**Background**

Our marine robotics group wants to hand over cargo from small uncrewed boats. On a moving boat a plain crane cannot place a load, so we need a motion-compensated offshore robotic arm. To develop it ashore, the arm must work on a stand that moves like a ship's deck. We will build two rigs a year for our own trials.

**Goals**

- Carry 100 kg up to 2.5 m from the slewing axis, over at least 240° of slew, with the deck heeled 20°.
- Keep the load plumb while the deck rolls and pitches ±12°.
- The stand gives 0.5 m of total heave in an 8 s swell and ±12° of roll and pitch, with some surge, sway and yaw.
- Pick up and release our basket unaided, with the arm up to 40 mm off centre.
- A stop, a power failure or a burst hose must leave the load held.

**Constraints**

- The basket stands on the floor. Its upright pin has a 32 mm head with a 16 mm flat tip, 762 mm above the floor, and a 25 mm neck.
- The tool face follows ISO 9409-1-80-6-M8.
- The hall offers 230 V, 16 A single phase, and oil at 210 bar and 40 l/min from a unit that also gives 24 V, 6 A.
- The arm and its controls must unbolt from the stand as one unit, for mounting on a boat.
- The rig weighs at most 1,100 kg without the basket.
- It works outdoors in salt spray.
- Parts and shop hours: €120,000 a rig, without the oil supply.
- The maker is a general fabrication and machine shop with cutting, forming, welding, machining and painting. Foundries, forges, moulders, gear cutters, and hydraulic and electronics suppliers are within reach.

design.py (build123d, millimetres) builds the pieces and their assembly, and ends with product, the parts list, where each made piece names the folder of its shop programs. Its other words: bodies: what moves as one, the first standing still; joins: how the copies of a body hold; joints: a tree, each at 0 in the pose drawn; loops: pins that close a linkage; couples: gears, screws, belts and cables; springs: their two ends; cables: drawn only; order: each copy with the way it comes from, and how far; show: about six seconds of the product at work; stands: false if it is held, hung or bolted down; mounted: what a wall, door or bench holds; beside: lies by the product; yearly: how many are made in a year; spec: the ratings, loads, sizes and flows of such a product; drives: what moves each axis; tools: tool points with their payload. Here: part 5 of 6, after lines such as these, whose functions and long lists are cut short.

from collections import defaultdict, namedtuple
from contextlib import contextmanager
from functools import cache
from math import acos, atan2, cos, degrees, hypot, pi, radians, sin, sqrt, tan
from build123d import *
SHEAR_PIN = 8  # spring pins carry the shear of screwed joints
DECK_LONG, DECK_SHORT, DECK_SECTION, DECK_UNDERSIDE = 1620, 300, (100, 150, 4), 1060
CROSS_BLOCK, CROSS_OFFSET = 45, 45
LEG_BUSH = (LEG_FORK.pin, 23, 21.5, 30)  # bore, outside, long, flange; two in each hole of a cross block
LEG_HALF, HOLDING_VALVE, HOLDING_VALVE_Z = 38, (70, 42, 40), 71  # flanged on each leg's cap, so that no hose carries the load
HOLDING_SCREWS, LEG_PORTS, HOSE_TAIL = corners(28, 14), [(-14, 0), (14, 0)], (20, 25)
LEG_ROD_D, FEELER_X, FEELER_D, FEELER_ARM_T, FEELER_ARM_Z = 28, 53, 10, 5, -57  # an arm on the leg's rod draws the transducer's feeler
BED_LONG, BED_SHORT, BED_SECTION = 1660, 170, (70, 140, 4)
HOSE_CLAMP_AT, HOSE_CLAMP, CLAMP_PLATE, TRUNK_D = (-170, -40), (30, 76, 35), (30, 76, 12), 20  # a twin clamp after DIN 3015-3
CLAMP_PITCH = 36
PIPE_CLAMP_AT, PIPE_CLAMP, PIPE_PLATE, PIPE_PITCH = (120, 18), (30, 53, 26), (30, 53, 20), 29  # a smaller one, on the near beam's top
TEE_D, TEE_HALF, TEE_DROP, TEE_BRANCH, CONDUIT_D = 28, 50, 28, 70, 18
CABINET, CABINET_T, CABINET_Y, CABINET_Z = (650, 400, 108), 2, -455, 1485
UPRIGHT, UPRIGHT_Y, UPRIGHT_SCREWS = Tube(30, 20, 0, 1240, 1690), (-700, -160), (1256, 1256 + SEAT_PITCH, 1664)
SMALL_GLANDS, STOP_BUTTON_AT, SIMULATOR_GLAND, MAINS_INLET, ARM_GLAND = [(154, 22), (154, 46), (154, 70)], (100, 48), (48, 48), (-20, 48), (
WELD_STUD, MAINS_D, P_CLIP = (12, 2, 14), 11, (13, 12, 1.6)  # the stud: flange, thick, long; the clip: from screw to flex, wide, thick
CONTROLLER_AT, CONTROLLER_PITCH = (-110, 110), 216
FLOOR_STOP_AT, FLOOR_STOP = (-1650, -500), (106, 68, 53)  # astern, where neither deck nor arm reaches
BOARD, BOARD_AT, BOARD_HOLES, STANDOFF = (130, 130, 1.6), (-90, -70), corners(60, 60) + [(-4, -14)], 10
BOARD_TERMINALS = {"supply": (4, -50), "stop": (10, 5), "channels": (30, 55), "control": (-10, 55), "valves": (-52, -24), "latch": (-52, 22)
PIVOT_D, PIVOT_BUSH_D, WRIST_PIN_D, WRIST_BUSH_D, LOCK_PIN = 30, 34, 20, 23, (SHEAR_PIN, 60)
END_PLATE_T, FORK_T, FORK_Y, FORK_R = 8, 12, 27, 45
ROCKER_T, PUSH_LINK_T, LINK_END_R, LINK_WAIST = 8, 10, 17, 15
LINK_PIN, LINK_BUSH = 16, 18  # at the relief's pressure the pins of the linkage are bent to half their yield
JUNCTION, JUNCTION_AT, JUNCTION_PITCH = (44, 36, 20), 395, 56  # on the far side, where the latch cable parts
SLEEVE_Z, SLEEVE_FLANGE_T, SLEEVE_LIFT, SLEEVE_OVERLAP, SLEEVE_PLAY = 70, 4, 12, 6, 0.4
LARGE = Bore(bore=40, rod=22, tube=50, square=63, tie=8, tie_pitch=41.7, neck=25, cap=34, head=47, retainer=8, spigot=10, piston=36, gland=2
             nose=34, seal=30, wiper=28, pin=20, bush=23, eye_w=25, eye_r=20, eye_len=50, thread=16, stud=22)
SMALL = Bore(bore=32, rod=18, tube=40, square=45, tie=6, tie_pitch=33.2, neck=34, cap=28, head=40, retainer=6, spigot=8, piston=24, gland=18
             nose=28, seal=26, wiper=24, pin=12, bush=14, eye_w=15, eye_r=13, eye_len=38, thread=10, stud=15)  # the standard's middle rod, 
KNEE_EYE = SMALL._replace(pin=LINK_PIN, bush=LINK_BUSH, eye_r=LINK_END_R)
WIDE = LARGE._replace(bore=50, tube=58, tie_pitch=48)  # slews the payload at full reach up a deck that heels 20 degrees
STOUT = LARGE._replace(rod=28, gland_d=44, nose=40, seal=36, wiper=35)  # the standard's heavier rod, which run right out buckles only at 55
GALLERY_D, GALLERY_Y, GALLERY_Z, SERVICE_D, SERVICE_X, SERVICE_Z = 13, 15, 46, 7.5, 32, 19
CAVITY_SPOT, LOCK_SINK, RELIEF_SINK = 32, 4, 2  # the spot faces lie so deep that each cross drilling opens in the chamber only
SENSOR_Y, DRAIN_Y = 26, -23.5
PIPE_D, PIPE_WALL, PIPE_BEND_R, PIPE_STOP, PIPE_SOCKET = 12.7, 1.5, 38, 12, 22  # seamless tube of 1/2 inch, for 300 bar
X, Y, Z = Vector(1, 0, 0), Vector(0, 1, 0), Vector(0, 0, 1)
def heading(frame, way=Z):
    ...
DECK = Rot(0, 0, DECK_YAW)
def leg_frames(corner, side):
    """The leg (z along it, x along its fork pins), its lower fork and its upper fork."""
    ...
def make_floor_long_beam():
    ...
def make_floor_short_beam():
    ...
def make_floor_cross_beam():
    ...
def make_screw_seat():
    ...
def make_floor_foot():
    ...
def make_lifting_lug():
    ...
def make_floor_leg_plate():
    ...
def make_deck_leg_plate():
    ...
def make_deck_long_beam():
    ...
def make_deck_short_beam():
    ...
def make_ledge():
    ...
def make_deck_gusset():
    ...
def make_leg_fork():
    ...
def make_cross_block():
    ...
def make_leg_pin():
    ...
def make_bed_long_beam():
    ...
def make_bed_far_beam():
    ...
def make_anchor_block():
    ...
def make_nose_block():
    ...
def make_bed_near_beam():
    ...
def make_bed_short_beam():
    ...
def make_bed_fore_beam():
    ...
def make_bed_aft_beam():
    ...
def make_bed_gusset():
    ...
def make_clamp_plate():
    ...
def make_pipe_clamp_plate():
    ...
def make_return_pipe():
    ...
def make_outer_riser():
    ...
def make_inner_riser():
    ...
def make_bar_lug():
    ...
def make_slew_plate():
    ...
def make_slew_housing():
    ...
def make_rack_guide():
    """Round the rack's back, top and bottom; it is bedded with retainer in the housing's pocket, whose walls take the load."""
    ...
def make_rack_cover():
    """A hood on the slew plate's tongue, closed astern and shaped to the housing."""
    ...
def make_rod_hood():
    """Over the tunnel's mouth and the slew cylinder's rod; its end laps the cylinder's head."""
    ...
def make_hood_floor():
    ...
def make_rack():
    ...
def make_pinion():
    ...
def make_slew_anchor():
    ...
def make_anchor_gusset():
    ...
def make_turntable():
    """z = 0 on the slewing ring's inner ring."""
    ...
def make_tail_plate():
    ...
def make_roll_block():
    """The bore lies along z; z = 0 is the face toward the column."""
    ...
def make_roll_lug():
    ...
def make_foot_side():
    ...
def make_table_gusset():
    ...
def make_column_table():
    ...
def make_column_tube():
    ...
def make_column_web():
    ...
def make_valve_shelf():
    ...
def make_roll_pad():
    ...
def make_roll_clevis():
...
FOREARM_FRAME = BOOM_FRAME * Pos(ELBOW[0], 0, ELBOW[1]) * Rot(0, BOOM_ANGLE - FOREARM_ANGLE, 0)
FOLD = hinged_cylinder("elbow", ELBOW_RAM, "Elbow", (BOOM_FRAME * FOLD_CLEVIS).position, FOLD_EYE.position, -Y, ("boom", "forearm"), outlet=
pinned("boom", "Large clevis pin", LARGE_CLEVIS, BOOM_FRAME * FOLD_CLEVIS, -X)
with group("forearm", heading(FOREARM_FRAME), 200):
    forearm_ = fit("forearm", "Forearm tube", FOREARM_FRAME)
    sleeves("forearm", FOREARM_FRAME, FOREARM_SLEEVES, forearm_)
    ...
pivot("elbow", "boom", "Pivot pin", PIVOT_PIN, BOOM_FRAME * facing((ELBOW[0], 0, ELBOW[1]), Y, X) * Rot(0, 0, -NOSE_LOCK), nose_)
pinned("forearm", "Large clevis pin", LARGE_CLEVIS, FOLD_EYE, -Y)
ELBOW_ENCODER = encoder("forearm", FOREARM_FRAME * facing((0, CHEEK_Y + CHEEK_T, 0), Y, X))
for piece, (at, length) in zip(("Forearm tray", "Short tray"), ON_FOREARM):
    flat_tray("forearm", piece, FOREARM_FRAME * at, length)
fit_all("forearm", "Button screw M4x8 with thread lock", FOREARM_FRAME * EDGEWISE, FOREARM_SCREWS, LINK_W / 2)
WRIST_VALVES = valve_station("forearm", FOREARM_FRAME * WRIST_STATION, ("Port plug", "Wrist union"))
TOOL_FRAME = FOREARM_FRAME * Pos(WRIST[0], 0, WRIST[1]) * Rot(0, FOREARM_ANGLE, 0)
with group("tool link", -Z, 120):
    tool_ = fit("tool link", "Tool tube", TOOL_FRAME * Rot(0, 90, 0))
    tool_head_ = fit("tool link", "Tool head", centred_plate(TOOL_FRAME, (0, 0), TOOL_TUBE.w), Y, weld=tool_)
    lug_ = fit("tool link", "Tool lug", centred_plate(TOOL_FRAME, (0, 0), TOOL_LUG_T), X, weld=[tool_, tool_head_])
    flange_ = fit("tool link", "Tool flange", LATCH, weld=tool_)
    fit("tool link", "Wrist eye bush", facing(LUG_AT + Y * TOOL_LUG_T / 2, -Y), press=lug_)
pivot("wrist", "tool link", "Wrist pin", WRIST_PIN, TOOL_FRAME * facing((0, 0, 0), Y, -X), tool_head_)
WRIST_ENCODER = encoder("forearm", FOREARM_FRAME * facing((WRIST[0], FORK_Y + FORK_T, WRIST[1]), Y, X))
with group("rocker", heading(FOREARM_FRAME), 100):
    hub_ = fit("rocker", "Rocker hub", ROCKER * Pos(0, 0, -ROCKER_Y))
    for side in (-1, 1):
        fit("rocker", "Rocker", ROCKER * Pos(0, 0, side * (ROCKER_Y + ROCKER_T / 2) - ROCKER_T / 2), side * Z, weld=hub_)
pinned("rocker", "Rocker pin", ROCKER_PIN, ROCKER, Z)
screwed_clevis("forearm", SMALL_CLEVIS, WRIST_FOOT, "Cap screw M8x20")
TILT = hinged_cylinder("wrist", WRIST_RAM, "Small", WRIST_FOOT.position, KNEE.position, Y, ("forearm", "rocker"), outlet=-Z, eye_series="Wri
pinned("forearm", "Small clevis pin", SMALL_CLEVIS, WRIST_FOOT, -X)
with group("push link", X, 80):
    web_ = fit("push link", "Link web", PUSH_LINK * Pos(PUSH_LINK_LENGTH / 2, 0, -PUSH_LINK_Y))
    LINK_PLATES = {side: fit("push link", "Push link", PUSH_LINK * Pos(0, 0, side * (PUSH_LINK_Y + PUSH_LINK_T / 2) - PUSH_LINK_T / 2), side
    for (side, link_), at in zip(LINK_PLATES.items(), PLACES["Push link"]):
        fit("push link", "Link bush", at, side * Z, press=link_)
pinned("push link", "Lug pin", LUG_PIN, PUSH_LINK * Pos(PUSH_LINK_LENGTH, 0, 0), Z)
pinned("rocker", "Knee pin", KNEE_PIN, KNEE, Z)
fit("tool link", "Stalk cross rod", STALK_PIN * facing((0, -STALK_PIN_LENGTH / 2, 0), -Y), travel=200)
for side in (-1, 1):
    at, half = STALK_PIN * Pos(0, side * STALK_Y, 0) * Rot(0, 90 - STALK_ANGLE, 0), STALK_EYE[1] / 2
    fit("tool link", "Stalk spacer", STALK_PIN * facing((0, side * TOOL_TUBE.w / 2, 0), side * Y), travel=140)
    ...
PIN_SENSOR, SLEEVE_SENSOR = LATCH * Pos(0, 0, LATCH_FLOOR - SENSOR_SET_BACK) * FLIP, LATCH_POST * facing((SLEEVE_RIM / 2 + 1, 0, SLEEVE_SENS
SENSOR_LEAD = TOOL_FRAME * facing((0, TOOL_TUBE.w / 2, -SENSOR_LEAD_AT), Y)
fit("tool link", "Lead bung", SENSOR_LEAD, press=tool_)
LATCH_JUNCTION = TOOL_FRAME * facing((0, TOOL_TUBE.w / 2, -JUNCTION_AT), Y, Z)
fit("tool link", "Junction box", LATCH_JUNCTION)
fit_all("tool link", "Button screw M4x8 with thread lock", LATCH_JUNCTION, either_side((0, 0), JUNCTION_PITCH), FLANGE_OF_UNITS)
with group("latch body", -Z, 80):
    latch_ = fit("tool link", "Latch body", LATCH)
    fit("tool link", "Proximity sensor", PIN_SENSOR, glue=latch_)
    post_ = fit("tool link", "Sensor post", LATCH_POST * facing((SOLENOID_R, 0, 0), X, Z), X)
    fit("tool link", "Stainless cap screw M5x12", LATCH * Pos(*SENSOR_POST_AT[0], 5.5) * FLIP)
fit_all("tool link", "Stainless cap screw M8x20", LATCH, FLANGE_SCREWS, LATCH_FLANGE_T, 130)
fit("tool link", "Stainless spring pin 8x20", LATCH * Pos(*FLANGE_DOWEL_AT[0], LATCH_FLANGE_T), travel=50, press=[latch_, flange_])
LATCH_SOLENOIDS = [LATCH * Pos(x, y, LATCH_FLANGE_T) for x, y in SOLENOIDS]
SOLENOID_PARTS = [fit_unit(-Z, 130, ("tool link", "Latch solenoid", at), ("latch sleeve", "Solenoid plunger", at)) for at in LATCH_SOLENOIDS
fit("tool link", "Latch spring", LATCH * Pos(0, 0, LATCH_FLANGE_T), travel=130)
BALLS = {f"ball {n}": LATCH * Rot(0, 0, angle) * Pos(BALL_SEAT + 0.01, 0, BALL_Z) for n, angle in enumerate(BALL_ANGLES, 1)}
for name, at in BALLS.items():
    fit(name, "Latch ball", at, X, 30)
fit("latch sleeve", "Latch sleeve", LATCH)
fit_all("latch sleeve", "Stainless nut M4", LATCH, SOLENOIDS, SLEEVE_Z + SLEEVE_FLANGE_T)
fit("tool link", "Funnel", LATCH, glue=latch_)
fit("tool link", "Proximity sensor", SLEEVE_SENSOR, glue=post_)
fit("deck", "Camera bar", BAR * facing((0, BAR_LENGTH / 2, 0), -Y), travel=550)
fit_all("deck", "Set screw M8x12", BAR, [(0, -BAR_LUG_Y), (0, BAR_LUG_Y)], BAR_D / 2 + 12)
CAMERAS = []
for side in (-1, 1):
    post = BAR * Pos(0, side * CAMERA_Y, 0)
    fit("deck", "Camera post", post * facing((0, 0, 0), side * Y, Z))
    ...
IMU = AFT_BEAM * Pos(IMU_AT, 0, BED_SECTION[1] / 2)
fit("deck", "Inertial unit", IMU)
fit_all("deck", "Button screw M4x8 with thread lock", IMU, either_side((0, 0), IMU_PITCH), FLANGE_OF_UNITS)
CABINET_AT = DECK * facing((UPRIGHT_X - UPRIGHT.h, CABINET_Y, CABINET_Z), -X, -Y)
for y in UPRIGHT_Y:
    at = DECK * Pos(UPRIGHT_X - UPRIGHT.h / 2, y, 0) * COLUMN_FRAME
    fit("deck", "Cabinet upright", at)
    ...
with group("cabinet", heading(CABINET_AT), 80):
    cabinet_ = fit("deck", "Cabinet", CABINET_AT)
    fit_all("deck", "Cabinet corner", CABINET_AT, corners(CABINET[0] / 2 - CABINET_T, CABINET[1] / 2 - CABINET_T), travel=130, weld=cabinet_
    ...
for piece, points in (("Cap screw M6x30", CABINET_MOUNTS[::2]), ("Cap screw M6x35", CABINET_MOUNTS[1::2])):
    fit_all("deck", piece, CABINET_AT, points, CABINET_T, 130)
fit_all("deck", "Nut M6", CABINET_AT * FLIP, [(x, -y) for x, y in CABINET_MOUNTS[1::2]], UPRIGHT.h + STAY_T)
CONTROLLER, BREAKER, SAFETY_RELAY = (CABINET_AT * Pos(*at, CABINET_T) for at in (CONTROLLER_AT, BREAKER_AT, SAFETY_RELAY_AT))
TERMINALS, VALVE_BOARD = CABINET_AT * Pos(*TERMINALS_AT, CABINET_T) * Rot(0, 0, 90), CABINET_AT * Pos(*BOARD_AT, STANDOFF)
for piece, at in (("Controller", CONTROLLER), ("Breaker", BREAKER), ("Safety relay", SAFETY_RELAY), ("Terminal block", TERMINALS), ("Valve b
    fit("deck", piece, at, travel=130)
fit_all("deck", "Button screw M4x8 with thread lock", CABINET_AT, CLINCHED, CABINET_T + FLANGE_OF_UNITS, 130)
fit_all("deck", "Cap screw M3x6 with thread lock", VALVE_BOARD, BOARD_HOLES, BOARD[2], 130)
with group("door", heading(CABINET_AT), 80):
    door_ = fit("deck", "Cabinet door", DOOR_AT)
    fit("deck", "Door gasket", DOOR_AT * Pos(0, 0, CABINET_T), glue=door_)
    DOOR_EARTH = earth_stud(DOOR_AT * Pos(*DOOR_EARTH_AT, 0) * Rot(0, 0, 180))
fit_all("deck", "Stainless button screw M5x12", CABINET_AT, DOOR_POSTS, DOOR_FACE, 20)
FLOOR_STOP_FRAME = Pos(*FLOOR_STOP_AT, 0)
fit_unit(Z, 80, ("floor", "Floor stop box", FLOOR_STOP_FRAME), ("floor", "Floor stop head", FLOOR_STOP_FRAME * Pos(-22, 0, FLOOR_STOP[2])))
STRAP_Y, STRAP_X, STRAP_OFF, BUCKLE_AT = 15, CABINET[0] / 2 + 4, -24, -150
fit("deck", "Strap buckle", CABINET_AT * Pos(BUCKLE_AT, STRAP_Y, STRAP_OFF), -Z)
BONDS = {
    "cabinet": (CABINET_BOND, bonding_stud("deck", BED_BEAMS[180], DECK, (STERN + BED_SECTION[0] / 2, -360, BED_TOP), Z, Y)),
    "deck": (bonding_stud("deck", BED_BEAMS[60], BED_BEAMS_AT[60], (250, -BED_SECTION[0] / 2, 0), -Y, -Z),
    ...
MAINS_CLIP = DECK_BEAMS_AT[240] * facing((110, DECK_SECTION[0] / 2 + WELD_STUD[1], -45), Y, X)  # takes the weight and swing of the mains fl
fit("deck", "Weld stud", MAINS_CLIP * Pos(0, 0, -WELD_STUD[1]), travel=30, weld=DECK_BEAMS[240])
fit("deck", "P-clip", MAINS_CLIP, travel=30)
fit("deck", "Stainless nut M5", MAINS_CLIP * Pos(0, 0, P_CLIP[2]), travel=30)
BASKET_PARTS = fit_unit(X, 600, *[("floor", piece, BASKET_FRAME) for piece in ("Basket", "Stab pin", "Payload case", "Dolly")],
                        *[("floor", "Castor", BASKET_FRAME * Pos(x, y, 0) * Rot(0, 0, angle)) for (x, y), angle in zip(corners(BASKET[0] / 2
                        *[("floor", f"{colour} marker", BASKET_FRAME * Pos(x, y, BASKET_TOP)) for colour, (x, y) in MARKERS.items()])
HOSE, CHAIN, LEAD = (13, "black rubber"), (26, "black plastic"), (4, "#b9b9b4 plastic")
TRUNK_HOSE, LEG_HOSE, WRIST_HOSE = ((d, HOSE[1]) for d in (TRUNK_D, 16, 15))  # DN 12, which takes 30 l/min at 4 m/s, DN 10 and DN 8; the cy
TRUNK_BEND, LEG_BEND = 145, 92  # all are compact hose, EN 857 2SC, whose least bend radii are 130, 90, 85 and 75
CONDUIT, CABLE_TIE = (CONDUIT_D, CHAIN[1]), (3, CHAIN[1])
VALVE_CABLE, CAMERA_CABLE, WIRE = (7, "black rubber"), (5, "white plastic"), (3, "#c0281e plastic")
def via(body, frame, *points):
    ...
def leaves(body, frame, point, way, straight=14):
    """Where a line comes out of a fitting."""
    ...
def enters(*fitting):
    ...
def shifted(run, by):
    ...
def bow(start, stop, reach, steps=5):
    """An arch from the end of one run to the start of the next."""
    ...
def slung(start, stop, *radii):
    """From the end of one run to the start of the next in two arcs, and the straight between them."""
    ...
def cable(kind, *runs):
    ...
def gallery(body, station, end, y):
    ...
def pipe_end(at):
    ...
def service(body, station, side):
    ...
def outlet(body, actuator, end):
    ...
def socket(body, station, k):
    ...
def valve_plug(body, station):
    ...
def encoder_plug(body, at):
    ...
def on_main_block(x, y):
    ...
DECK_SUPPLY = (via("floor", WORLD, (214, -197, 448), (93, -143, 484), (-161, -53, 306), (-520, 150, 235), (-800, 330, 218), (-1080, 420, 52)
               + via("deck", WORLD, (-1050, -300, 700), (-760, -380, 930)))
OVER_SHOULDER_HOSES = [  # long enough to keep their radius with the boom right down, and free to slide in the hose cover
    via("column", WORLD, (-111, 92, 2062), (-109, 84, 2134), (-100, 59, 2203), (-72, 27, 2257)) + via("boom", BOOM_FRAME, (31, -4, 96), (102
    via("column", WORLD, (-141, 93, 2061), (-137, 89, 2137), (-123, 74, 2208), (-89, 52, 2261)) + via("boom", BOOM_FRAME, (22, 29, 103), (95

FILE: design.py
OVER_ELBOW_HOSES = [via("boom", BOOM_FRAME, (1760, 10, 51), (1850, 37, 11)) + via("forearm", BOOM_FRAME, (1902, 72, -63)) + via("forearm", FOREARM_FRAME, (90, 93, 154), (300, 94, 137)),
                    via("boom", BOOM_FRAME, (1770, 27, 81), (1928, 30, 64)) + via("forearm", BOOM_FRAME, (2004, 51, -20)) + via("forearm", FOREARM_FRAME, (51, 84, 252), (300, 94, 173))]
for n, side in enumerate((-1, 1)):
    y, apart, clamped = side * GALLERY_Y, side * 11, HOSE_CLAMP_AT[1] + side * CLAMP_PITCH / 2
    in_clamp = leaves("deck", NEAR_BEAM, (HOSE_CLAMP_AT[0] + HOSE_CLAMP[0] / 2, (BED_SECTION[0] + HOSE_CLAMP[2]) / 2 + CLAMP_PLATE[2], clamped), -X, HOSE_CLAMP[0])
    cable(TRUNK_HOSE, leaves(*on_main_block(-85, side * 12)), shifted(DECK_SUPPLY, heading(MAIN_BLOCK, Y) * apart),
          via("deck", NEAR_BEAM, (700, -381 - apart, -270), (620 - apart, -276 - apart, -160), (580 - apart, -207 - apart, -9), (538 - apart, -110, 91), (490 - y, -5, 102), (425 - y, 76, 46), (333 - apart, 101, -30 + apart),
              (200, 90, -62 + apart), (20, 83, -59 + apart), (-70, 71, clamped - 7)),
          slung(in_clamp, enters(*pipe_end(PIPE_ENDS[2 + n])), TRUNK_BEND))
    # The loop under the bed, 2.3 m from fitting to fitting, pays out round the turntable to both ends of the slew
    cable(TRUNK_HOSE, leaves(*pipe_end(PIPE_ENDS[n])), via("deck", NEAR_BEAM, (351 - y / 2, -12 - apart, 102), (431 - y, -108, 95), (470 - y, -219, 49), (476 - y, -312, -79), (434 - y, -420, -240)),
          via("deck", WORLD, (-251 + y, -10, 985), (-255 + y, 265, 1005), (-260 + apart, 470 + apart, 1105), (-260, 535 + y, 1280), (-255 - apart, 440 + apart, 1450)), via("turntable", WORLD, (-251 - y, 240, 1531)),
          enters(*gallery("turntable", ROLL_VALVES, 1, y)))
    cable(TRUNK_HOSE, leaves(*gallery("turntable", ROLL_VALVES, -1, y)), via("turntable", WORLD, (-256 - y, -217, 1580)), via("column", WORLD, (-261 - y, -285, 1699), (-232 - y, -276, 1830), (-188 - y, -209, 1915)),
          enters(*gallery("column", SHOULDER_VALVES, -1, y)))
    cable(TRUNK_HOSE, leaves("column", PLACES["Trunk elbow"][n], (TRUNK_OUTLET[0], 0, TRUNK_OUTLET[1]), X)[:1], OVER_SHOULDER_HOSES[n], enters(*gallery("boom", ELBOW_VALVES, -1, y)))
    cable(WRIST_HOSE, leaves(*gallery("boom", ELBOW_VALVES, 1, y)), via("boom", BOOM_FRAME, (1110, 14 + apart, 55), (1300, 19 + 9 * side, 46), (1560, 19 + 9 * side, 48)), OVER_ELBOW_HOSES[n],
          enters(*gallery("forearm", WRIST_VALVES, 1, y)))

# From the valves to the cylinders
for side, end in ((1, 0), (-1, 1)):
    cable(HOSE, slung(leaves(*service("deck", SLEW_VALVES, side)), enters(*outlet("deck", SLEW, end)), 80))
cable(HOSE, leaves(*service("turntable", ROLL_VALVES, -1)), via("turntable", WORLD, (-409, -73, 1512), (-408, -177, 1510), (-260, -257, 1515)), enters(*outlet("roll barrel", LEAN, 0)))
cable(HOSE, leaves(*service("turntable", ROLL_VALVES, 1)), via("turntable", WORLD, (-423, -11, 1530), (-422, -150, 1601), (-300, -215, 1714)), enters(*outlet("roll barrel", LEAN, 1)))
cable(HOSE, leaves(*service("column", SHOULDER_VALVES, 1)), via("column", WORLD, (-333, 73, 1900), (-328, 166, 1869), (-220, 218, 1854), (-31, 211, 1891), (150, 201, 1989), (314, 156, 1998)),
      enters(*outlet("shoulder barrel", LIFT, 1)))
cable(HOSE, leaves(*service("column", SHOULDER_VALVES, -1)), via("column", WORLD, (-338, 2, 1886), (-338, 111, 1824), (-240, 200, 1800), (-41, 231, 1861), (160, 230, 1950), (291, 205, 1850), (244, 158, 1684)),
      enters(*outlet("shoulder barrel", LIFT, 0)))
cable(HOSE, leaves(*service("boom", ELBOW_VALVES, -1)), via("boom", BOOM_FRAME, (823, 159, 32), (862, 193, -108), (795, 176, -185), (723, 123, -197)), enters(*outlet("elbow barrel", FOLD, 0)))
cable(HOSE, leaves(*service("boom", ELBOW_VALVES, 1)), via("boom", BOOM_FRAME, (889, 160, 28), (966, 178, -129), (1130, 173, -240), (1253, 132, -312)), enters(*outlet("elbow barrel", FOLD, 1)))
cable(HOSE, leaves(*service("forearm", WRIST_VALVES, -1)), via("forearm", FOREARM_FRAME, (588, 58, 289), (631, 38, 318)), enters(*outlet("wrist barrel", TILT, 0)))
cable(HOSE, leaves(*service("forearm", WRIST_VALVES, 1)), via("forearm", FOREARM_FRAME, (560, 70, 320), (720, 55, 335), (860, 28, 350), (950, 6, 330)), enters(*outlet("wrist barrel", TILT, 1)))

# Sensors and lock valves, to the sockets of their servo valve
for body, at in (("deck", SLEW_VALVES), ("turntable", ROLL_VALVES), ("column", SHOULDER_VALVES), ("boom", ELBOW_VALVES), ("forearm", WRIST_VALVES)):
    cable(LEAD, leaves(body, at, (98, SENSOR_Y, SERVICE_Z), X, 8), via(body, at, (130, 46, 40), (138, 44, 100), (122, 24, 134)), enters(*socket(body, at, 3)))
    cable(LEAD, leaves(body, at, (-98, SENSOR_Y, SERVICE_Z), -X, 8), via(body, at, (-124, 48, 28), (-98, 64, 70), (0, 56, 150), (90, 52, 200), (122, 28, 188)), enters(*socket(body, at, 1)))
    for side in (-1, 1):
        cable(LEAD, leaves(body, at, (side * (76 - LOCK_SINK), -17, SERVICE_Z), -Y, 6), via(body, at, (side * 73, -41, 38), (20 + side * 58, -52, 80), (120, -48, 108), (120, -22, 133)), enters(*socket(body, at, 2)))
TEE_MIDDLE = TEE * Pos(0, -TEE_DROP, TEE_D / 2 + 2)
INTO_TEE = via("deck", DECK, (-442, 36, 1395), (-397, -100, 1390), (-330, -330, 1392)) + via("deck", NEAR_BEAM, (399, -121, 125), (334, -22, 129), (291, 50, 88), (237, 55, -2)) + enters("deck", TEE_MIDDLE, (-TEE_HALF, 0, 0), -X)
OUT_OF_TEE = leaves("deck", TEE_MIDDLE, (TEE_HALF, 0, 0), X) + via("deck", NEAR_BEAM, (-50, 47, -20), (-130, 47, 6))
for run in (INTO_TEE, OUT_OF_TEE):
    cable(CONDUIT, run)
cable(LEAD, leaves(*encoder_plug("deck", SLEW_ENCODER)), via("deck", DECK, (10, -90, 1290), (60, -300, 1340)), via("deck", NEAR_BEAM, (100, -120, 80), (88, -30, 76), (90, 35, 78), (105, 53, 72)),
      enters("deck", TEE_MIDDLE, (0, 12, 0), Y, TEE_BRANCH - 12), leaves("deck", TEE_MIDDLE, (12, 4, 0), X), shifted(OUT_OF_TEE, Z * 4),
      via("deck", NEAR_BEAM, (-215, 50, 35), (-290, 70, 72), (-370, 150, 80), (-480, 225, 62), (-535, 222, 22)), enters(*socket("deck", SLEW_VALVES, 0)))
cable(LEAD, leaves(*encoder_plug("turntable", ROLL_ENCODER)), via("turntable", WORLD, (222, 45, 1515), (165, 110, 1500), (-80, 125, 1510), (-195, 145, 1600), (-228, 124, 1658)), enters(*socket("turntable", ROLL_VALVES, 0)))
cable(LEAD, leaves(*encoder_plug("boom", SHOULDER_ENCODER)), via("column", WORLD, (-40, 140, 2160), (-90, 140, 2095), (-138, 120, 2070)), enters(*socket("column", SHOULDER_VALVES, 0)))
cable(LEAD, leaves(*encoder_plug("forearm", ELBOW_ENCODER)), via("boom", BOOM_FRAME, (1715, 135, -100), (1620, 80, -55), (1490, 46, -30), (1350, 46, -10), (1200, 48, 20), (1080, 42, 90), (1030, 10, 170), (980, -14, 212)),
      enters(*socket("boom", ELBOW_VALVES, 0)))
cable(LEAD, leaves(*encoder_plug("forearm", WRIST_ENCODER)), via("forearm", FOREARM_FRAME, (1280, 108, 150), (1170, 58, 130), (1050, 50, 122), (850, 50, 112), (740, 58, 102), (620, 120, 80), (470, 195, 85), (415, 215, 118)),
      enters(*socket("forearm", WRIST_VALVES, 0)))

# From the cabinet along the arm: one cable for each valve and one for the latch, in chains across the joints
OUT_OF_CABINET = leaves("deck", ARM_GLAND_AT, (0, 0, -25), Z, 90)
OVER_STERN = via("deck", DECK, (-625, 20, 1400), (-530, 70, 1398))
SLEW_LOOP = via("deck", DECK, (-445, 75, 1335), (-425, 50, 1130)) + via("deck", WORLD, (-370, -70, 1020), (-305, -190, 1160), (-255, -215, 1410))
BEHIND_COLUMN = via("turntable", WORLD, (-200, -150, 1555)) + via("column", WORLD, (-165, -105, 1690), (-125, -88, 1830), (-98, -86, 1920))
OVER_SHOULDER = via("column", WORLD, (-55, -84, 1990), (-75, -80, 2070), (-171, -76, 2146), (-196, -74, 2255)) + via("boom", WORLD, (-150, -72, 2345), (-59, -72, 2380), (70, -72, 2350), (191, -68, 2313))
BOOM_ROOT = via("boom", BOOM_FRAME, (270, -66, 30), (330, -65, 26), (480, -65, 24), (600, -65, 27))
BOOM_TIP = via("boom", BOOM_FRAME, (915, -65, 24), (1060, -65, -14), (1200, -65, -50), (1420, -65, -50))
OVER_ELBOW = via("boom", WORLD, (1388, -68, 2722), (1470, -72, 2805), (1567, -74, 2880), (1680, -76, 2940)) + via("forearm", WORLD, (1797, -76, 2968), (1905, -76, 2925), (1947, -76, 2826), (1900, -72, 2715), (1850, -64, 2640), (1843, -57, 2588))
DOWN_FOREARM = via("forearm", FOREARM_FRAME, (330, -54, 118), (600, -54, 118), (680, -68, 135), (703, -60, 215), (703, -25, 268), (695, 45, 262))
TRUNK = [OUT_OF_CABINET + OVER_STERN, SLEW_LOOP, BEHIND_COLUMN, OVER_SHOULDER + BOOM_ROOT, BOOM_TIP + OVER_ELBOW + DOWN_FOREARM]
for sleeve in (OUT_OF_CABINET[1:] + OVER_STERN + SLEW_LOOP + BEHIND_COLUMN, OVER_SHOULDER, OVER_ELBOW):
    cable(CHAIN, sleeve)
BOARD_PLUGS = {name: ("deck", VALVE_BOARD, (x, y, BOARD[2]), Z) for name, (x, y) in BOARD_TERMINALS.items()}
BRANCHES = [
    (1, shifted(INTO_TEE + OUT_OF_TEE, Z * -2) + via("deck", NEAR_BEAM, (-185, 55, 45), (-215, 95, 75), (-240, 155, 58), (-268, 185, 30)) + enters(*valve_plug("deck", SLEW_VALVES))),
    (2, via("turntable", WORLD, (-215, -200, 1570), (-228, -160, 1640)) + enters(*valve_plug("turntable", ROLL_VALVES))),
    (3, via("column", WORLD, (-100, -135, 1990), (-145, -150, 2042)) + enters(*valve_plug("column", SHOULDER_VALVES))),
    (4, via("boom", BOOM_FRAME, (665, -62, 62), (672, -40, 160)) + enters(*valve_plug("boom", ELBOW_VALVES))),
    (5, via("forearm", FOREARM_FRAME, (700, 135, 215), (690, 188, 165)) + enters(*valve_plug("forearm", WRIST_VALVES))),
    (5, via("forearm", FOREARM_FRAME, (745, 62, 200), (850, 52, 150), (1000, 50, 125), (1150, 54, 105), (1280, 75, 60)) + via("tool link", TOOL_FRAME, (-60, 55, -140), (-25, 38, -220), (-10, 36, -300))
     + enters("tool link", LATCH_JUNCTION, (JUNCTION[0] / 2, 0, 14), X)),
]
for k, ((stages, branch), apart) in enumerate(zip(BRANCHES, (-Y, Z, -Z, X, -X, Y))):
    inside = leaves("deck", TERMINALS, (18 * k - 45, 21, 36), Y)
    cable(VALVE_CABLE, inside, shifted([stop for stage in TRUNK[:stages] for stop in stage], apart * 6), branch)
cable(LEAD, bow(leaves("tool link", LATCH_SOLENOIDS[0], (0, 11, 20), Y), enters("tool link", LATCH_SOLENOIDS[1], (0, 11, 20), Y), (45, 45)))
LATCH_SOCKETS = [("tool link", LATCH_JUNCTION, (-JUNCTION[0] / 2, y, 14), -X) for y in (-11, 0, 11)]
cable(LEAD, leaves("tool link", SLEEVE_SENSOR, (0, 0, 30), Z, 4), via("tool link", TOOL_FRAME, (-42, 72, -615), (-28, 62, -540)), enters(*LATCH_SOCKETS[0]))
cable(LEAD, leaves("tool link", PIN_SENSOR, (0, 0, 30), Z, 70), enters("tool link", SENSOR_LEAD, (0, 0, -2), -Z, 8), enters(*LATCH_SOCKETS[1]))
cable((6, HOSE[1]), leaves(*LATCH_SOCKETS[2]), via("tool link", TOOL_FRAME, (16, 48, -490), (28, 75, -550)), enters("tool link", LATCH_SOLENOIDS[0], (0, -11, 20), -Y))

# Cameras and inertial unit
ALONG_DECK = via("deck", NEAR_BEAM, (-615, 120, 0), (-560, 152, -70), (-440, 125, -135), (-200, 104, -190), (68, 103, -150), (280, 105, -185), (470, 112, -110), (600, 95, -35), (800, 70, 20)) + via("deck", DECK, (-540, -930, 1480))
TIE_AT, (TIE_Y, TIE_Z) = 68, (size / 2 + 2 for size in DECK_SECTION[:2])

cable(CABLE_TIE, *[leaves("deck", DECK_BEAMS_AT[300], (TIE_AT, y, z), way, run) for y, z, way, run in (
    (TIE_Y + 7, 14, Z, 10), (TIE_Y, TIE_Z - 12, Z, 2), (TIE_Y - 10, TIE_Z, -Y, 2 * TIE_Y - 20), (-TIE_Y, TIE_Z - 10, -Z, 2 * TIE_Z - 20), (10 - TIE_Y, -TIE_Z, Y, 2 * TIE_Y - 20), (TIE_Y, 10 - TIE_Z, Z, 2), (TIE_Y + 7, 4, Z, 10))])
SENSOR_RUNS = [leaves("deck", CAMERAS[0], (-50, 0, 0), -X) + via("deck", DECK, (850, -400, 1600), (800, -350, 1500), (830, -290, 1390)) + ALONG_DECK,
               leaves("deck", CAMERAS[1], (-50, 0, 0), -X) + via("deck", DECK, (870, 390, 1590), (900, 300, 1450), (935, 120, 1450), (930, -100, 1440), (870, -240, 1390)) + shifted(ALONG_DECK, Z * 8),
               leaves("deck", IMU, (30, 0, 20), X) + via("deck", DECK, (-200, -520, 1385), (-380, -720, 1390), (-500, -880, 1470))]
for run, gland_at, (y, z) in zip(SENSOR_RUNS, SMALL_GLANDS_AT, SMALL_GLANDS):
    cable(CAMERA_CABLE, run, via("deck", gland_at, (-25, 0, 85)), enters("deck", gland_at, (0, 0, -15), Z, 45), enters("deck", CONTROLLER, (100, y - CONTROLLER_AT[1] - 10, min(z, 60)), X))

# In the cabinet, and to the mains and the simulator
for terminal, colour in enumerate(("brown", "blue")):
    wire, y = (3, f"{colour} plastic"), 9 - 18 * terminal
    cable(wire, bow(leaves("deck", INLET, (y / 1.5, 0, 0), -Z), enters("deck", BREAKER, (40, y, 25), X), (30, 30)))
    cable(wire, leaves("deck", BREAKER, (-40, y, 25), -X), via("deck", BREAKER, (-68, y - 8, 46), (-50, y - 45, 64), (0, -105 - y, 68), (42, -132 - y / 2, 58)), enters("deck", SUPPLY, SUPPLY_TERMINALS[terminal], Z))
EARTH_WIRE, BOND = (3, "green plastic"), (5, "green plastic")  # 1.5 and 6 mm2
for start, stud_, reach in zip((("deck", SUPPLY, SUPPLY_TERMINALS[2], Z), DOOR_EARTH, ("deck", INLET, (0, 7, 0), -Z)), EARTHS, ((30, 30), (120, 120), (30, 40))):
    cable(EARTH_WIRE, bow(leaves(*start), enters(*stud_), reach))
BOND_WAYS = {
    "deck": via("deck", BED_BEAMS_AT[60], (250, -41, -74)),
    "legs": shifted(DECK_SUPPLY[3:], Z * 16) + via("deck", NEAR_BEAM, (700, -381, -254), (400, -200, -320), (315, -50, -290)),
    "slew": via("deck", DECK, (-465, 100, 1372)) + SLEW_LOOP + BEHIND_COLUMN[:1] + via("column", WORLD, (-165, -80, 1660), (-110, -5, 1715)),
    "shoulder": via("column", WORLD, (100, 75, 2090), (130, 160, 2110)) + via("boom", WORLD, (190, 165, 2160), (220, 80, 2200)),
    "elbow": via("boom", BOOM_FRAME, (1740, 75, 5), (1790, 145, -40)) + via("forearm", FOREARM_FRAME, (85, 150, 45), (145, 80, 70)),
    "wrist": via("forearm", FOREARM_FRAME, (1225, 55, 125), (1285, 84, 55)) + via("tool link", TOOL_FRAME, (-68, 66, -135), (-5, 48, -172)),
}
for name, (start, end) in BONDS.items():
    cable(BOND, leaves(*start), BOND_WAYS.get(name, []), enters(*end))
for plug, x in [("valves", x) for x in range(-32, -2, 6)] + [("latch", 36), ("latch", 42)]:
    cable(WIRE, bow(leaves(*BOARD_PLUGS[plug], 30), enters("deck", TERMINALS, (x, -12, 46), Z, 6), (45, 40)))
cable(LEAD, bow(leaves("deck", CONTROLLER, (-80, -50, 40), -Y), enters("deck", TERMINALS, (54, 0, 46), Z), (30, 30)))
for terminal, side in ((3, -1), (6, 1)):  # 4 mm2
    cable((4.5, WIRE[1]), bow(leaves("deck", SUPPLY, SUPPLY_TERMINALS[terminal], Z, 26), shifted(enters(*BOARD_PLUGS["supply"], 30), heading(VALVE_BOARD, X) * side * 3.75), (40, 55)))
for side in (-1, 1):  # the two channels of the stop
    cable(LEAD, bow(leaves("deck", STOP_BUTTON, (-5, side * 14, -47), -Z), enters("deck", SAFETY_RELAY, (50, 0, 62 + side * 14), X), (25, 25)))
cable((8, LEAD[1]), bow(leaves("deck", SAFETY_RELAY, (-50, 0, 70), -X), enters(*BOARD_PLUGS["stop"]), (60, 70)))
cable((5, LEAD[1]), bow(leaves("deck", SAFETY_RELAY, (-50, 0, 50), -X), enters(*BOARD_PLUGS["channels"]), (40, 50)))
cable(LEAD, bow(leaves("deck", SAFETY_RELAY, (-50, 0, 30), -X), enters("deck", CONTROLLER, (100, 2, 30), X), (20, 20)))
cable((7, LEAD[1]), bow(leaves("deck", CONTROLLER, (10, -50, 55), -Y), enters(*BOARD_PLUGS["control"]), (30, 25)))
cable((MAINS_D, LEAD[1]), leaves("deck", MAINS_PLUG, (0, 0, 110), Z), via("deck", MAINS_CLIP, (P_CLIP[0] + 5, -125, 80), (P_CLIP[0], -85, 66)), leaves("deck", MAINS_CLIP, (P_CLIP[0], -12, MAINS_D / 2 + P_CLIP[2]), Y, 24),
      via("floor", WORLD, (-750, -880, 600), (-765, -905, 150), (-850, -940, 32), (-980, -965, 8), (-1300, -1000, 6)))
TO_SIMULATOR = (enters("deck", SIMULATOR_GLAND_AT, (0, 0, 50), -Z, 80) + via("deck", WORLD, (-735, -930, 1515), (-740, -1100, 1420), (-700, -1150, 1260), (-600, -1100, 1170), (-555, -1080, 1060))
                + via("floor", WORLD, (-650, -900, 706), (-700, -650, 420), (-520, -520, 230), (-150, -420, 215)) + enters("floor", MAIN_BLOCK, (60, -95, 50), -Y))
cable((22, "black rubber"), TO_SIMULATOR)
cable(VALVE_CABLE, leaves("deck", CONTROLLER, (100, -30, 45), X), shifted(TO_SIMULATOR, Z * -4))  # fieldbus
cable(VALVE_CABLE, leaves("deck", SAFETY_RELAY, (50, 0, 25), X), shifted(TO_SIMULATOR, Z * 4))  # the legs' stop, and the floor's stop and reset
cable(VALVE_CABLE, leaves("floor", MAIN_BLOCK, (-60, -95, 50), -Y), via("floor", WORLD, (-150, -380, 205), (-560, -420, 195), (-740, -440, 185), (-900, -460, 60), (-1100, -480, 5), (-1400, -500, 6)),
      enters("floor", FLOOR_STOP_FRAME, (FLOOR_STOP[0] / 2 + 22, 0, 22), X))

# A lashing strap round the cabinet's back
STRAP = (6, "#1f3f90 fabric")
cable(STRAP, via("deck", CABINET_AT, (STRAP_X - 2, STRAP_Y, 85), (STRAP_X, STRAP_Y, 10), (STRAP_X - 4, STRAP_Y, -4), *[(x, STRAP_Y, STRAP_OFF) for x in (CABINET_Y - UPRIGHT_Y[0], 0, BUCKLE_AT + 40, BUCKLE_AT)]))
cable(STRAP, via("deck", CABINET_AT, *[(x, STRAP_Y, STRAP_OFF) for x in (BUCKLE_AT, BUCKLE_AT - 40)], (CABINET_Y - UPRIGHT_Y[1], STRAP_Y, -25), (12 - STRAP_X, STRAP_Y, -22), (-STRAP_X, STRAP_Y, 5), (2 - STRAP_X, STRAP_Y, 85)))

# Simulator legs
LEG_HOSE_RISE, LEG_HOSE_STAGGER, LEG_HOSE_ARCH, LEG_LEAD_BOW = 225, 25, (150, 120), (200, 200)  # hoses and leads follow a leg wherever the six strokes swing it
for k, ((corner, side), valve) in enumerate(zip(LEGS, LEG_VALVES)):
    barrel_, low = f"leg {k + 1} barrel", leg_frames(corner, side)[0] * Pos(0, 0, CROSS_OFFSET)
    reach = (valve.position - MAIN_BLOCK.position).length / 3
    inlet = (lambda x, z: enters("floor", valve, (x, -38, z), -Y)) if reach > 120 else (lambda x, z: enters("floor", valve, (1.5 * x, 0, 50), Z))
    for n, end in enumerate((-1, 1)):
        to_leg = enters(barrel_, low * LEG_PORT_FACE, (*LEG_PORTS[n], HOLDING_VALVE[2] + HOSE_TAIL[1]), Z)
        cable(LEG_HOSE, slung(leaves("floor", valve, (0, end * side * 18, 75), Z, LEG_HOSE_RISE - end * side * LEG_HOSE_STAGGER), to_leg, *LEG_HOSE_ARCH))
        cable(LEG_HOSE, slung(leaves(*on_main_block(20 * k - 58, end * 55)), inlet(end * 12, 28), LEG_BEND))
    cable((6, HOSE[1]), bow(leaves(*on_main_block(20 * k - 58, 0)), inlet(0, 44), (150, max(reach, 200))))
    cable((6, HOSE[1]), bow(leaves(barrel_, low * Rot(0, 0, 90 + side * 90), (FEELER_X + 15, 0, TRANSDUCER_SCREWS[0][1] + 25), X), enters("floor", valve, (0, 38, 30), Y), LEG_LEAD_BOW))


AXES = ("slew stroke", "roll stroke", "shoulder stroke", "elbow stroke", "wrist stroke")
OVER_PIN, ON_PIN, ROUND_PIN = (0, 0, -62.06, 29.37, -5.24), (0, 0, -68.56, 32.87, -5.59), (0, 0, -74.572, 36.169, -5.875)
RAISED, PUSHED_OUT, ON_CONE = 6 * [144], 2.4, 0.15
KEYFRAMES = [  # seconds, legs, arm, latch, balls
    (0.6, 6 * [113], (0, 0, -28.6, 12.6, -2.9), 0, 0),
    (0.8, (184, 210, 291, 101, 185, 94), (7.4, 17.3, -27.8, 9.6, -6.7), 0, 0),
    (1.0, (118, 99, 9, 198, 122, 208), (-7.3, -16.2, -56.6, 29.9, 0.8), 0, 0),
    (0.6, RAISED, (0, 0, -52.8, 24.5, -4.7), SLEEVE_LIFT, 0),
    (0.2, RAISED, OVER_PIN, SLEEVE_LIFT, 0),
    (0.2, RAISED, ON_PIN, SLEEVE_LIFT, PUSHED_OUT),
    (0.2, RAISED, ROUND_PIN, SLEEVE_LIFT, PUSHED_OUT),
    (0.1, RAISED, ROUND_PIN, SLEEVE_LIFT, ON_CONE),
    (0.3, RAISED, ROUND_PIN, 0, ON_CONE),
    (0.3, RAISED, ROUND_PIN, SLEEVE_LIFT, ON_CONE),
    (0.1, RAISED, ROUND_PIN, SLEEVE_LIFT, PUSHED_OUT),
    (0.2, RAISED, ON_PIN, SLEEVE_LIFT, PUSHED_OUT),
    (0.2, RAISED, OVER_PIN, SLEEVE_LIFT, 0),
    (0.5, 6 * [89], (0, 0, 10, -2, 2), 0, 0),
    (1.7, 6 * [30], (42, 0, 117, 92, 47), 0, 0),
]
SHOW = [{"move": {f"leg {n}": out for n, out in enumerate(legs, 1)} | dict(zip(AXES, arm)) | {"latch": latch} | dict.fromkeys(BALLS, balls), "seconds": seconds}
        for seconds, legs, arm, latch, balls in KEYFRAMES]


if __name__ == "__main__":
    assembly = Compound(children=[
        *[at * make_floor_short_beam() for at in PLACES["Floor short beam"]],  # Floor short beam
        *[at * make_floor_long_beam() for at in PLACES["Floor long beam"]],  # Floor long beam
        *[at * make_floor_cross_beam() for at in PLACES["Floor cross beam"]],  # Floor cross beam
        *[at * make_floor_foot() for at in PLACES["Floor foot"]],  # Floor foot
        *[at * make_floor_leg_plate() for at in PLACES["Floor leg plate"]],  # Floor leg plate
        *[at * make_lifting_lug() for at in PLACES["Lifting lug"]],  # Lifting lug
        *[at * make_screw_seat() for at in PLACES["Screw seat"]],  # Screw seat
        *[at * make_main_block() for at in PLACES["Main valve block"]],  # Main valve block
        *[at * make_cap_screw(6, 12) for at in PLACES["Cap screw M6x12 with thread lock"]],  # Cap screw M6x12 with thread lock
        *[at * make_leg_valve() for at in PLACES["Leg valve"]],  # Leg valve
        *[at * make_button_screw(5, 10) for at in PLACES["Button screw M5x10 with thread lock"]],  # Button screw M5x10 with thread lock
        *[at * make_leg_fork() for at in PLACES["Leg fork"]],  # Leg fork
        *[at * make_hexagon_bolt(14, 30) for at in PLACES["Hexagon bolt M14x30"]],  # Hexagon bolt M14x30
        *[at * make_cross_block() for at in PLACES["Cross block"]],  # Cross block
        *[at * make_flanged_bush(*LEG_BUSH) for at in PLACES["Leg bush"]],  # Leg bush
        *[at * make_leg_pin() for at in PLACES["Leg pin"]],  # Leg pin
        *[at * make_circlip(20) for at in PLACES["Circlip 20"]],  # Circlip 20
        *[at * make_leg_barrel() for at in PLACES["Leg barrel"]],  # Leg barrel
        *[at * make_leg_rod() for at in PLACES["Leg rod"]],  # Leg rod
        *[at * make_leg_transducer() for at in PLACES["Leg transducer"]],  # Leg transducer
        *[at * make_feeler() for at in PLACES["Transducer feeler"]],  # Transducer feeler
        *[at * make_leg_swivel() for at in PLACES["Leg swivel"]],  # Leg swivel
        *[at * make_button_screw(5, 16) for at in PLACES["Stainless button screw M5x16"]],  # Stainless button screw M5x16
        *[at * make_holding_valve() for at in PLACES["Leg holding valve"]],  # Leg holding valve
        *[at * make_cap_screw(6, 50) for at in PLACES["Cap screw M6x50"]],  # Cap screw M6x50
        *[at * make_deck_short_beam() for at in PLACES["Deck short beam"]],  # Deck short beam
        *[at * make_deck_long_beam() for at in PLACES["Deck long beam"]],  # Deck long beam
        *[at * make_deck_leg_plate() for at in PLACES["Deck leg plate"]],  # Deck leg plate
        *[at * make_ledge() for at in PLACES["Ledge"]],  # Ledge
        *[at * make_deck_gusset() for at in PLACES["Deck gusset"]],  # Deck gusset
        *[at * make_bed_short_beam() for at in PLACES["Bed short beam"]],  # Bed short beam
        *[at * make_anchor_block() for at in PLACES["Anchor block"]],  # Anchor block
        *[at * make_nose_block() for at in PLACES["Nose block"]],  # Nose block
        *[at * make_bed_far_beam() for at in PLACES["Bed far beam"]],  # Bed far beam
        *[at * make_bed_long_beam() for at in PLACES["Bed long beam"]],  # Bed long beam
        *[at * make_bed_near_beam() for at in PLACES["Bed near beam"]],  # Bed near beam
        *[at * make_bed_fore_beam() for at in PLACES["Bed fore beam"]],  # Bed fore beam
        *[at * make_bed_aft_beam() for at in PLACES["Bed aft beam"]],  # Bed aft beam
        *[at * make_ledge() for at in PLACES["Bed ledge"]],  # Bed ledge
        *[at * make_bed_gusset() for at in PLACES["Bed gusset"]],  # Bed gusset
        *[at * make_slew_plate() for at in PLACES["Slew plate"]],  # Slew plate
        *[at * make_valve_seat() for at in PLACES["Valve seat"]],  # Valve seat
        *[at * make_clamp_plate() for at in PLACES["Clamp plate"]],  # Clamp plate
        *[at * make_slew_anchor() for at in PLACES["Slew anchor"]],  # Slew anchor
        *[at * make_anchor_gusset() for at in PLACES["Anchor gusset"]],  # Anchor gusset
        *[at * make_bar_lug() for at in PLACES["Bar lug"]],  # Bar lug
        *[at * make_encoder() for at in PLACES["Encoder"]],  # Encoder
        *[at * make_cap_screw(4, 12) for at in PLACES["Cap screw M4x12"]],  # Cap screw M4x12
        *[at * make_hexagon_bolt(12, 30) for at in PLACES["Hexagon bolt M12x30"]],  # Hexagon bolt M12x30
        *[at * make_nut(12) for at in PLACES["Nut M12"]],  # Nut M12
        *[at * make_slew_cap() for at in PLACES["Slew cap"]],  # Slew cap
        *[at * make_o_ring(WIDE.bore) for at in PLACES["Slew O-ring"]],  # Slew O-ring
        *[at * make_slew_barrel() for at in PLACES["Slew barrel"]],  # Slew barrel
        *[at * make_slew_piston() for at in PLACES["Slew piston"]],  # Slew piston
        *[at * make_piston_seal(WIDE) for at in PLACES["Slew piston seal"]],  # Slew piston seal
        *[at * make_guide_ring(WIDE) for at in PLACES["Slew guide ring"]],  # Slew guide ring
        *[at * make_slew_piston_rod() for at in PLACES["Slew piston rod"]],  # Slew piston rod
        *[at * make_slew_head() for at in PLACES["Slew head"]],  # Slew head
        *[at * make_large_gland() for at in PLACES["Large gland"]],  # Large gland
        *[at * make_o_ring(LARGE.bore) for at in PLACES["Large O-ring"]],  # Large O-ring
        *[at * make_rod_seal(LARGE) for at in PLACES["Large rod seal"]],  # Large rod seal
        *[at * make_wiper(LARGE) for at in PLACES["Large wiper"]],  # Large wiper
        *[at * make_slew_retainer() for at in PLACES["Slew retainer"]],  # Slew retainer
        *[at * make_threaded_rod(*TIE_RODS["Slew"]) for at in PLACES["Slew tie rod"]],  # Slew tie rod
        *[at * make_nut(8) for at in PLACES["Nut M8"]],  # Nut M8
        *[at * make_burst_valve() for at in PLACES["Burst valve"]],  # Burst valve
        *[at * make_hose_elbow() for at in PLACES["Hose elbow"]],  # Hose elbow
        *[at * make_rack() for at in PLACES["Rack"]],  # Rack
        *[at * make_pinion() for at in PLACES["Pinion"]],  # Pinion
        *[at * make_magnet_holder() for at in PLACES["Magnet holder"]],  # Magnet holder
        *[at * make_magnet() for at in PLACES["Encoder magnet"]],  # Encoder magnet
        *[at * make_slew_housing() for at in PLACES["Slew housing"]],  # Slew housing
        *[at * make_rack_guide() for at in PLACES["Rack guide"]],  # Rack guide
        *[at * make_thread_insert() for at in PLACES["Thread insert"]],  # Thread insert
        *[at * make_grease_nipple() for at in PLACES["Grease nipple"]],  # Grease nipple

        *[at * make_rack_cover() for at in PLACES["Rack cover"]],  # Rack cover
        *[at * make_rod_hood() for at in PLACES["Rod hood"]],  # Rod hood
        *[at * make_hood_floor() for at in PLACES["Hood floor"]],  # Hood floor
        *[at * make_cap_screw(5, 55) for at in PLACES["Stainless cap screw M5x55"]],  # Stainless cap screw M5x55
        *[at * make_cap_screw(10, 20) for at in PLACES["Cap screw M10x20"]],  # Cap screw M10x20
        *[at * make_spring_pin(SHEAR_PIN, 20) for at in PLACES["Spring pin 8x20"]],  # Spring pin 8x20
        *[at * make_ring_outer() for at in PLACES["Slewing ring outer"]],  # Slewing ring outer
        *[at * make_ring_inner() for at in PLACES["Slewing ring inner"]],  # Slewing ring inner
        *[at * make_cap_screw(10, 50) for at in PLACES["Cap screw M10x50"]],  # Cap screw M10x50
        *[at * make_cap_screw(10, 35) for at in PLACES["Cap screw M10x35"]],  # Cap screw M10x35
        *[at * make_turntable() for at in PLACES["Turntable"]],  # Turntable
        *[at * make_cap_screw(12, 30) for at in PLACES["Cap screw M12x30"]],  # Cap screw M12x30
        *[at * make_spring_pin(SHEAR_PIN, 40) for at in PLACES["Spring pin 8x40"]],  # Spring pin 8x40
        *[at * make_manifold() for at in PLACES["Manifold"]],  # Manifold
        *[at * make_drain_plug() for at in PLACES["Drain plug"]],  # Drain plug
        *[at * make_hose_union(*TRUNK_UNION) for at in PLACES["Trunk union"]],  # Trunk union
        *[at * make_hose_union(*WRIST_UNION) for at in PLACES["Wrist union"]],  # Wrist union
        *[at * make_relief_valve() for at in PLACES["Relief valve"]],  # Relief valve
        *[at * make_hose_union(*HOSE_UNION) for at in PLACES["Hose union"]],  # Hose union
        *[at * make_pressure_sensor() for at in PLACES["Pressure sensor"]],  # Pressure sensor
        *[at * make_lock_valve() for at in PLACES["Lock valve"]],  # Lock valve
        *[at * make_cap_screw(6, 70) for at in PLACES["Cap screw M6x70"]],  # Cap screw M6x70
        *[at * make_servo_valve() for at in PLACES["Servo valve"]],  # Servo valve
        *[at * make_cap_screw(5, 30) for at in PLACES["Cap screw M5x30"]],  # Cap screw M5x30
        *[at * make_twin_clamp(HOSE_CLAMP, CLAMP_PITCH, TRUNK_D + 0.5) for at in PLACES["Hose clamp"]],  # Hose clamp
        *[at * make_pipe_clamp_plate() for at in PLACES["Pipe clamp plate"]],  # Pipe clamp plate
        *[at * make_twin_clamp(PIPE_CLAMP, PIPE_PITCH, PIPE_D) for at in PLACES["Pipe clamp"]],  # Pipe clamp
        *[at * make_hexagon_bolt(8, 35) for at in PLACES["Stainless hexagon bolt M8x35"]],  # Stainless hexagon bolt M8x35
        *[at * make_pipe_union() for at in PLACES["Pipe union"]],  # Pipe union
        *[at * make_outer_riser() for at in PLACES["Outer riser"]],  # Outer riser
        *[at * make_inner_riser() for at in PLACES["Inner riser"]],  # Inner riser
        *[at * make_return_pipe() for at in PLACES["Return pipe"]],  # Return pipe
        *[at * make_pipe_hose_end() for at in PLACES["Pipe hose end"]],  # Pipe hose end
        *[at * make_trunk_elbow() for at in PLACES["Trunk elbow"]],  # Trunk elbow
        *[at * make_conduit_tee() for at in PLACES["Conduit tee"]],  # Conduit tee
        *[at * make_hexagon_bolt(8, 45) for at in PLACES["Stainless hexagon bolt M8x45"]],  # Stainless hexagon bolt M8x45
        *[at * make_tail_plate() for at in PLACES["Tail plate"]],  # Tail plate
        *[at * make_cap_screw(8, 25) for at in PLACES["Cap screw M8x25"]],  # Cap screw M8x25
        *[at * make_dowel() for at in PLACES["Dowel pin"]],  # Dowel pin
        *[at * make_roll_block() for at in PLACES["Roll block"]],  # Roll block
        *[at * make_flanged_bush(PIVOT_D, PIVOT_BUSH_D, 26, 42) for at in PLACES["Roll bush"]],  # Roll bush
        *[at * make_cap_screw(16, 40) for at in PLACES["Cap screw M16x40"]],  # Cap screw M16x40
        *[at * make_column_table() for at in PLACES["Column table"]],  # Column table
        *[at * make_roll_lug() for at in PLACES["Roll lug"]],  # Roll lug
        *[at * make_foot_side() for at in PLACES["Foot side"]],  # Foot side
        *[at * make_table_gusset() for at in PLACES["Table gusset"]],  # Table gusset
        *[at * make_column_tube() for at in PLACES["Column tube"]],  # Column tube
        *[at * make_column_web() for at in PLACES["Column web"]],  # Column web
        *[at * make_valve_shelf() for at in PLACES["Valve shelf"]],  # Valve shelf
        *[at * make_roll_pad() for at in PLACES["Roll pad"]],  # Roll pad
        *[at * make_column_head() for at in PLACES["Column head"]],  # Column head
        *[at * make_roll_pin() for at in PLACES["Roll pin"]],  # Roll pin
        *[at * make_pin_cap() for at in PLACES["Pin cap"]],  # Pin cap
        *[at * make_cap_screw(8, 16) for at in PLACES["Stainless cap screw M8x16"]],  # Stainless cap screw M8x16
        *[at * make_spring_pin(SHEAR_PIN, 60) for at in PLACES["Spring pin 8x60"]],  # Spring pin 8x60
        *[at * make_roll_clevis() for at in PLACES["Roll clevis"]],  # Roll clevis
        *[at * make_button_screw(8, 20) for at in PLACES["Button screw M8x20"]],  # Button screw M8x20
        *[at * make_small_clevis() for at in PLACES["Small clevis"]],  # Small clevis
        *[at * make_cap_screw(8, 20) for at in PLACES["Cap screw M8x20"]],  # Cap screw M8x20
        *[at * make_small_cap() for at in PLACES["Small cap"]],  # Small cap
        *[at * make_bush(SMALL.pin, SMALL.bush, SMALL.eye_w) for at in PLACES["Small eye bush"]],  # Small eye bush
        *[at * make_o_ring(SMALL.bore) for at in PLACES["Small O-ring"]],  # Small O-ring
        *[at * make_small_barrel() for at in PLACES["Small barrel"]],  # Small barrel
        *[at * make_roll_piston() for at in PLACES["Roll piston"]],  # Roll piston
        *[at * make_piston_seal(SMALL) for at in PLACES["Small piston seal"]],  # Small piston seal
        *[at * make_guide_ring(SMALL) for at in PLACES["Small guide ring"]],  # Small guide ring
        *[at * make_small_piston_rod() for at in PLACES["Small piston rod"]],  # Small piston rod
        *[at * make_small_head() for at in PLACES["Small head"]],  # Small head
        *[at * make_small_gland() for at in PLACES["Small gland"]],  # Small gland
        *[at * make_rod_seal(SMALL) for at in PLACES["Small rod seal"]],  # Small rod seal
        *[at * make_wiper(SMALL) for at in PLACES["Small wiper"]],  # Small wiper
        *[at * make_small_retainer() for at in PLACES["Small retainer"]],  # Small retainer
        *[at * make_threaded_rod(*TIE_RODS["Small"]) for at in PLACES["Small tie rod"]],  # Small tie rod
        *[at * make_nut(6) for at in PLACES["Nut M6"]],  # Nut M6
        *[at * make_small_rod_eye() for at in PLACES["Small rod eye"]],  # Small rod eye
        *[at * make_small_clevis_pin() for at in PLACES["Small clevis pin"]],  # Small clevis pin
        *[at * make_circlip(12) for at in PLACES["Circlip 12"]],  # Circlip 12
        *[at * make_short_tray() for at in PLACES["Short tray"]],  # Short tray
        *[at * make_button_screw(4, 8) for at in PLACES["Button screw M4x8 with thread lock"]],  # Button screw M4x8 with thread lock
        *[at * make_large_clevis() for at in PLACES["Large clevis"]],  # Large clevis
        *[at * make_large_cap() for at in PLACES["Large cap"]],  # Large cap
        *[at * make_bush(LARGE.pin, LARGE.bush, LARGE.eye_w) for at in PLACES["Large eye bush"]],  # Large eye bush
        *[at * make_shoulder_barrel() for at in PLACES["Shoulder barrel"]],  # Shoulder barrel
        *[at * make_large_piston() for at in PLACES["Large piston"]],  # Large piston
        *[at * make_piston_seal(LARGE) for at in PLACES["Large piston seal"]],  # Large piston seal
        *[at * make_guide_ring(LARGE) for at in PLACES["Large guide ring"]],  # Large guide ring
        *[at * make_shoulder_piston_rod() for at in PLACES["Shoulder piston rod"]],  # Shoulder piston rod
        *[at * make_large_head() for at in PLACES["Large head"]],  # Large head
        *[at * make_large_retainer() for at in PLACES["Large retainer"]],  # Large retainer
        *[at * make_threaded_rod(*TIE_RODS["Shoulder"]) for at in PLACES["Shoulder tie rod"]],  # Shoulder tie rod
        *[at * make_large_rod_eye() for at in PLACES["Large rod eye"]],  # Large rod eye
        *[at * make_large_clevis_pin() for at in PLACES["Large clevis pin"]],  # Large clevis pin
        *[at * make_boom_tube() for at in PLACES["Boom tube"]],  # Boom tube
        *[at * make_cheek_sleeve() for at in PLACES["Cheek sleeve"]],  # Cheek sleeve
        *[at * make_boom_cap() for at in PLACES["Boom cap"]],  # Boom cap
        *[at * make_hose_cover() for at in PLACES["Hose cover"]],  # Hose cover
        *[at * make_boom_nose() for at in PLACES["Boom nose"]],  # Boom nose
        *[at * make_belly_side() for at in PLACES["Belly side"]],  # Belly side
        *[at * make_belly_pad() for at in PLACES["Belly pad"]],  # Belly pad
        *[at * make_belly_floor() for at in PLACES["Belly floor"]],  # Belly floor
        *[at * make_buffer() for at in PLACES["Rubber buffer"]],  # Rubber buffer
        *[at * make_shoulder_cheek() for at in PLACES["Shoulder cheek"]],  # Shoulder cheek
        *[at * make_flanged_bush(PIVOT_D, PIVOT_BUSH_D, 16, 42) for at in PLACES["Cheek bush"]],  # Cheek bush
        *[at * make_flange_bolt(12, 25) for at in PLACES["Flange bolt M12x25"]],  # Flange bolt M12x25
        *[at * make_cheek_rib() for at in PLACES["Cheek rib"]],  # Cheek rib
        *[at * make_cap_screw(6, 25) for at in PLACES["Stainless cap screw M6x25"]],  # Stainless cap screw M6x25
        *[at * make_boom_strip() for at in PLACES["Boom strip"]],  # Boom strip
        *[at * make_pivot_pin() for at in PLACES["Pivot pin"]],  # Pivot pin
        *[at * make_tray_bracket() for at in PLACES["Tray bracket"]],  # Tray bracket
        *[at * make_boom_root_tray() for at in PLACES["Boom root tray"]],  # Boom root tray
        *[at * make_boom_ramp_tray() for at in PLACES["Boom ramp tray"]],  # Boom ramp tray
        *[at * make_boom_tip_tray() for at in PLACES["Boom tip tray"]],  # Boom tip tray
        *[at * make_elbow_barrel() for at in PLACES["Elbow barrel"]],  # Elbow barrel
        *[at * make_elbow_piston() for at in PLACES["Elbow piston"]],  # Elbow piston
        *[at * make_elbow_piston_rod() for at in PLACES["Elbow piston rod"]],  # Elbow piston rod
        *[at * make_elbow_head() for at in PLACES["Elbow head"]],  # Elbow head
        *[at * make_elbow_gland() for at in PLACES["Elbow gland"]],  # Elbow gland
        *[at * make_o_ring(STOUT.gland_d) for at in PLACES["Elbow O-ring"]],  # Elbow O-ring
        *[at * make_rod_seal(STOUT) for at in PLACES["Elbow rod seal"]],  # Elbow rod seal
        *[at * make_wiper(STOUT) for at in PLACES["Elbow wiper"]],  # Elbow wiper
        *[at * make_elbow_retainer() for at in PLACES["Elbow retainer"]],  # Elbow retainer
        *[at * make_threaded_rod(*TIE_RODS["Elbow"]) for at in PLACES["Elbow tie rod"]],  # Elbow tie rod
        *[at * make_forearm_tube() for at in PLACES["Forearm tube"]],  # Forearm tube
        *[at * make_forearm_end() for at in PLACES["Forearm end"]],  # Forearm end
        *[at * make_forearm_cap() for at in PLACES["Forearm cap"]],  # Forearm cap
        *[at * make_wrist_block() for at in PLACES["Wrist block"]],  # Wrist block
        *[at * make_fold_lug() for at in PLACES["Fold lug"]],  # Fold lug
        *[at * make_wrist_fork() for at in PLACES["Wrist fork"]],  # Wrist fork
        *[at * make_flanged_bush(WRIST_PIN_D, WRIST_BUSH_D, 11.5, 30) for at in PLACES["Wrist bush"]],  # Wrist bush
        *[at * make_bush(LINK_PIN, LINK_BUSH, FORK_T) for at in PLACES["Rocker bush"]],  # Rocker bush
        *[at * make_elbow_cheek() for at in PLACES["Elbow cheek"]],  # Elbow cheek
        *[at * make_forearm_tray() for at in PLACES["Forearm tray"]],  # Forearm tray
        *[at * make_port_plug() for at in PLACES["Port plug"]],  # Port plug
        *[at * make_tool_tube() for at in PLACES["Tool tube"]],  # Tool tube
        *[at * make_tool_head() for at in PLACES["Tool head"]],  # Tool head
        *[at * make_tool_lug() for at in PLACES["Tool lug"]],  # Tool lug
        *[at * make_tool_flange() for at in PLACES["Tool flange"]],  # Tool flange
        *[at * make_wrist_pin() for at in PLACES["Wrist pin"]],  # Wrist pin
        *[at * make_rocker_hub() for at in PLACES["Rocker hub"]],  # Rocker hub
        *[at * make_rocker() for at in PLACES["Rocker"]],  # Rocker
        *[at * make_rocker_pin() for at in PLACES["Rocker pin"]],  # Rocker pin
        *[at * make_circlip(LINK_PIN) for at in PLACES["Circlip 16"]],  # Circlip 16
        *[at * make_wrist_piston() for at in PLACES["Wrist piston"]],  # Wrist piston
        *[at * make_wrist_rod_eye() for at in PLACES["Wrist rod eye"]],  # Wrist rod eye
        *[at * make_bush(LINK_PIN, LINK_BUSH, KNEE_EYE.eye_w) for at in PLACES["Wrist eye bush"]],  # Wrist eye bush
        *[at * make_link_web() for at in PLACES["Link web"]],  # Link web
        *[at * make_push_link() for at in PLACES["Push link"]],  # Push link
        *[at * make_bush(LINK_PIN, LINK_BUSH, PUSH_LINK_T) for at in PLACES["Link bush"]],  # Link bush
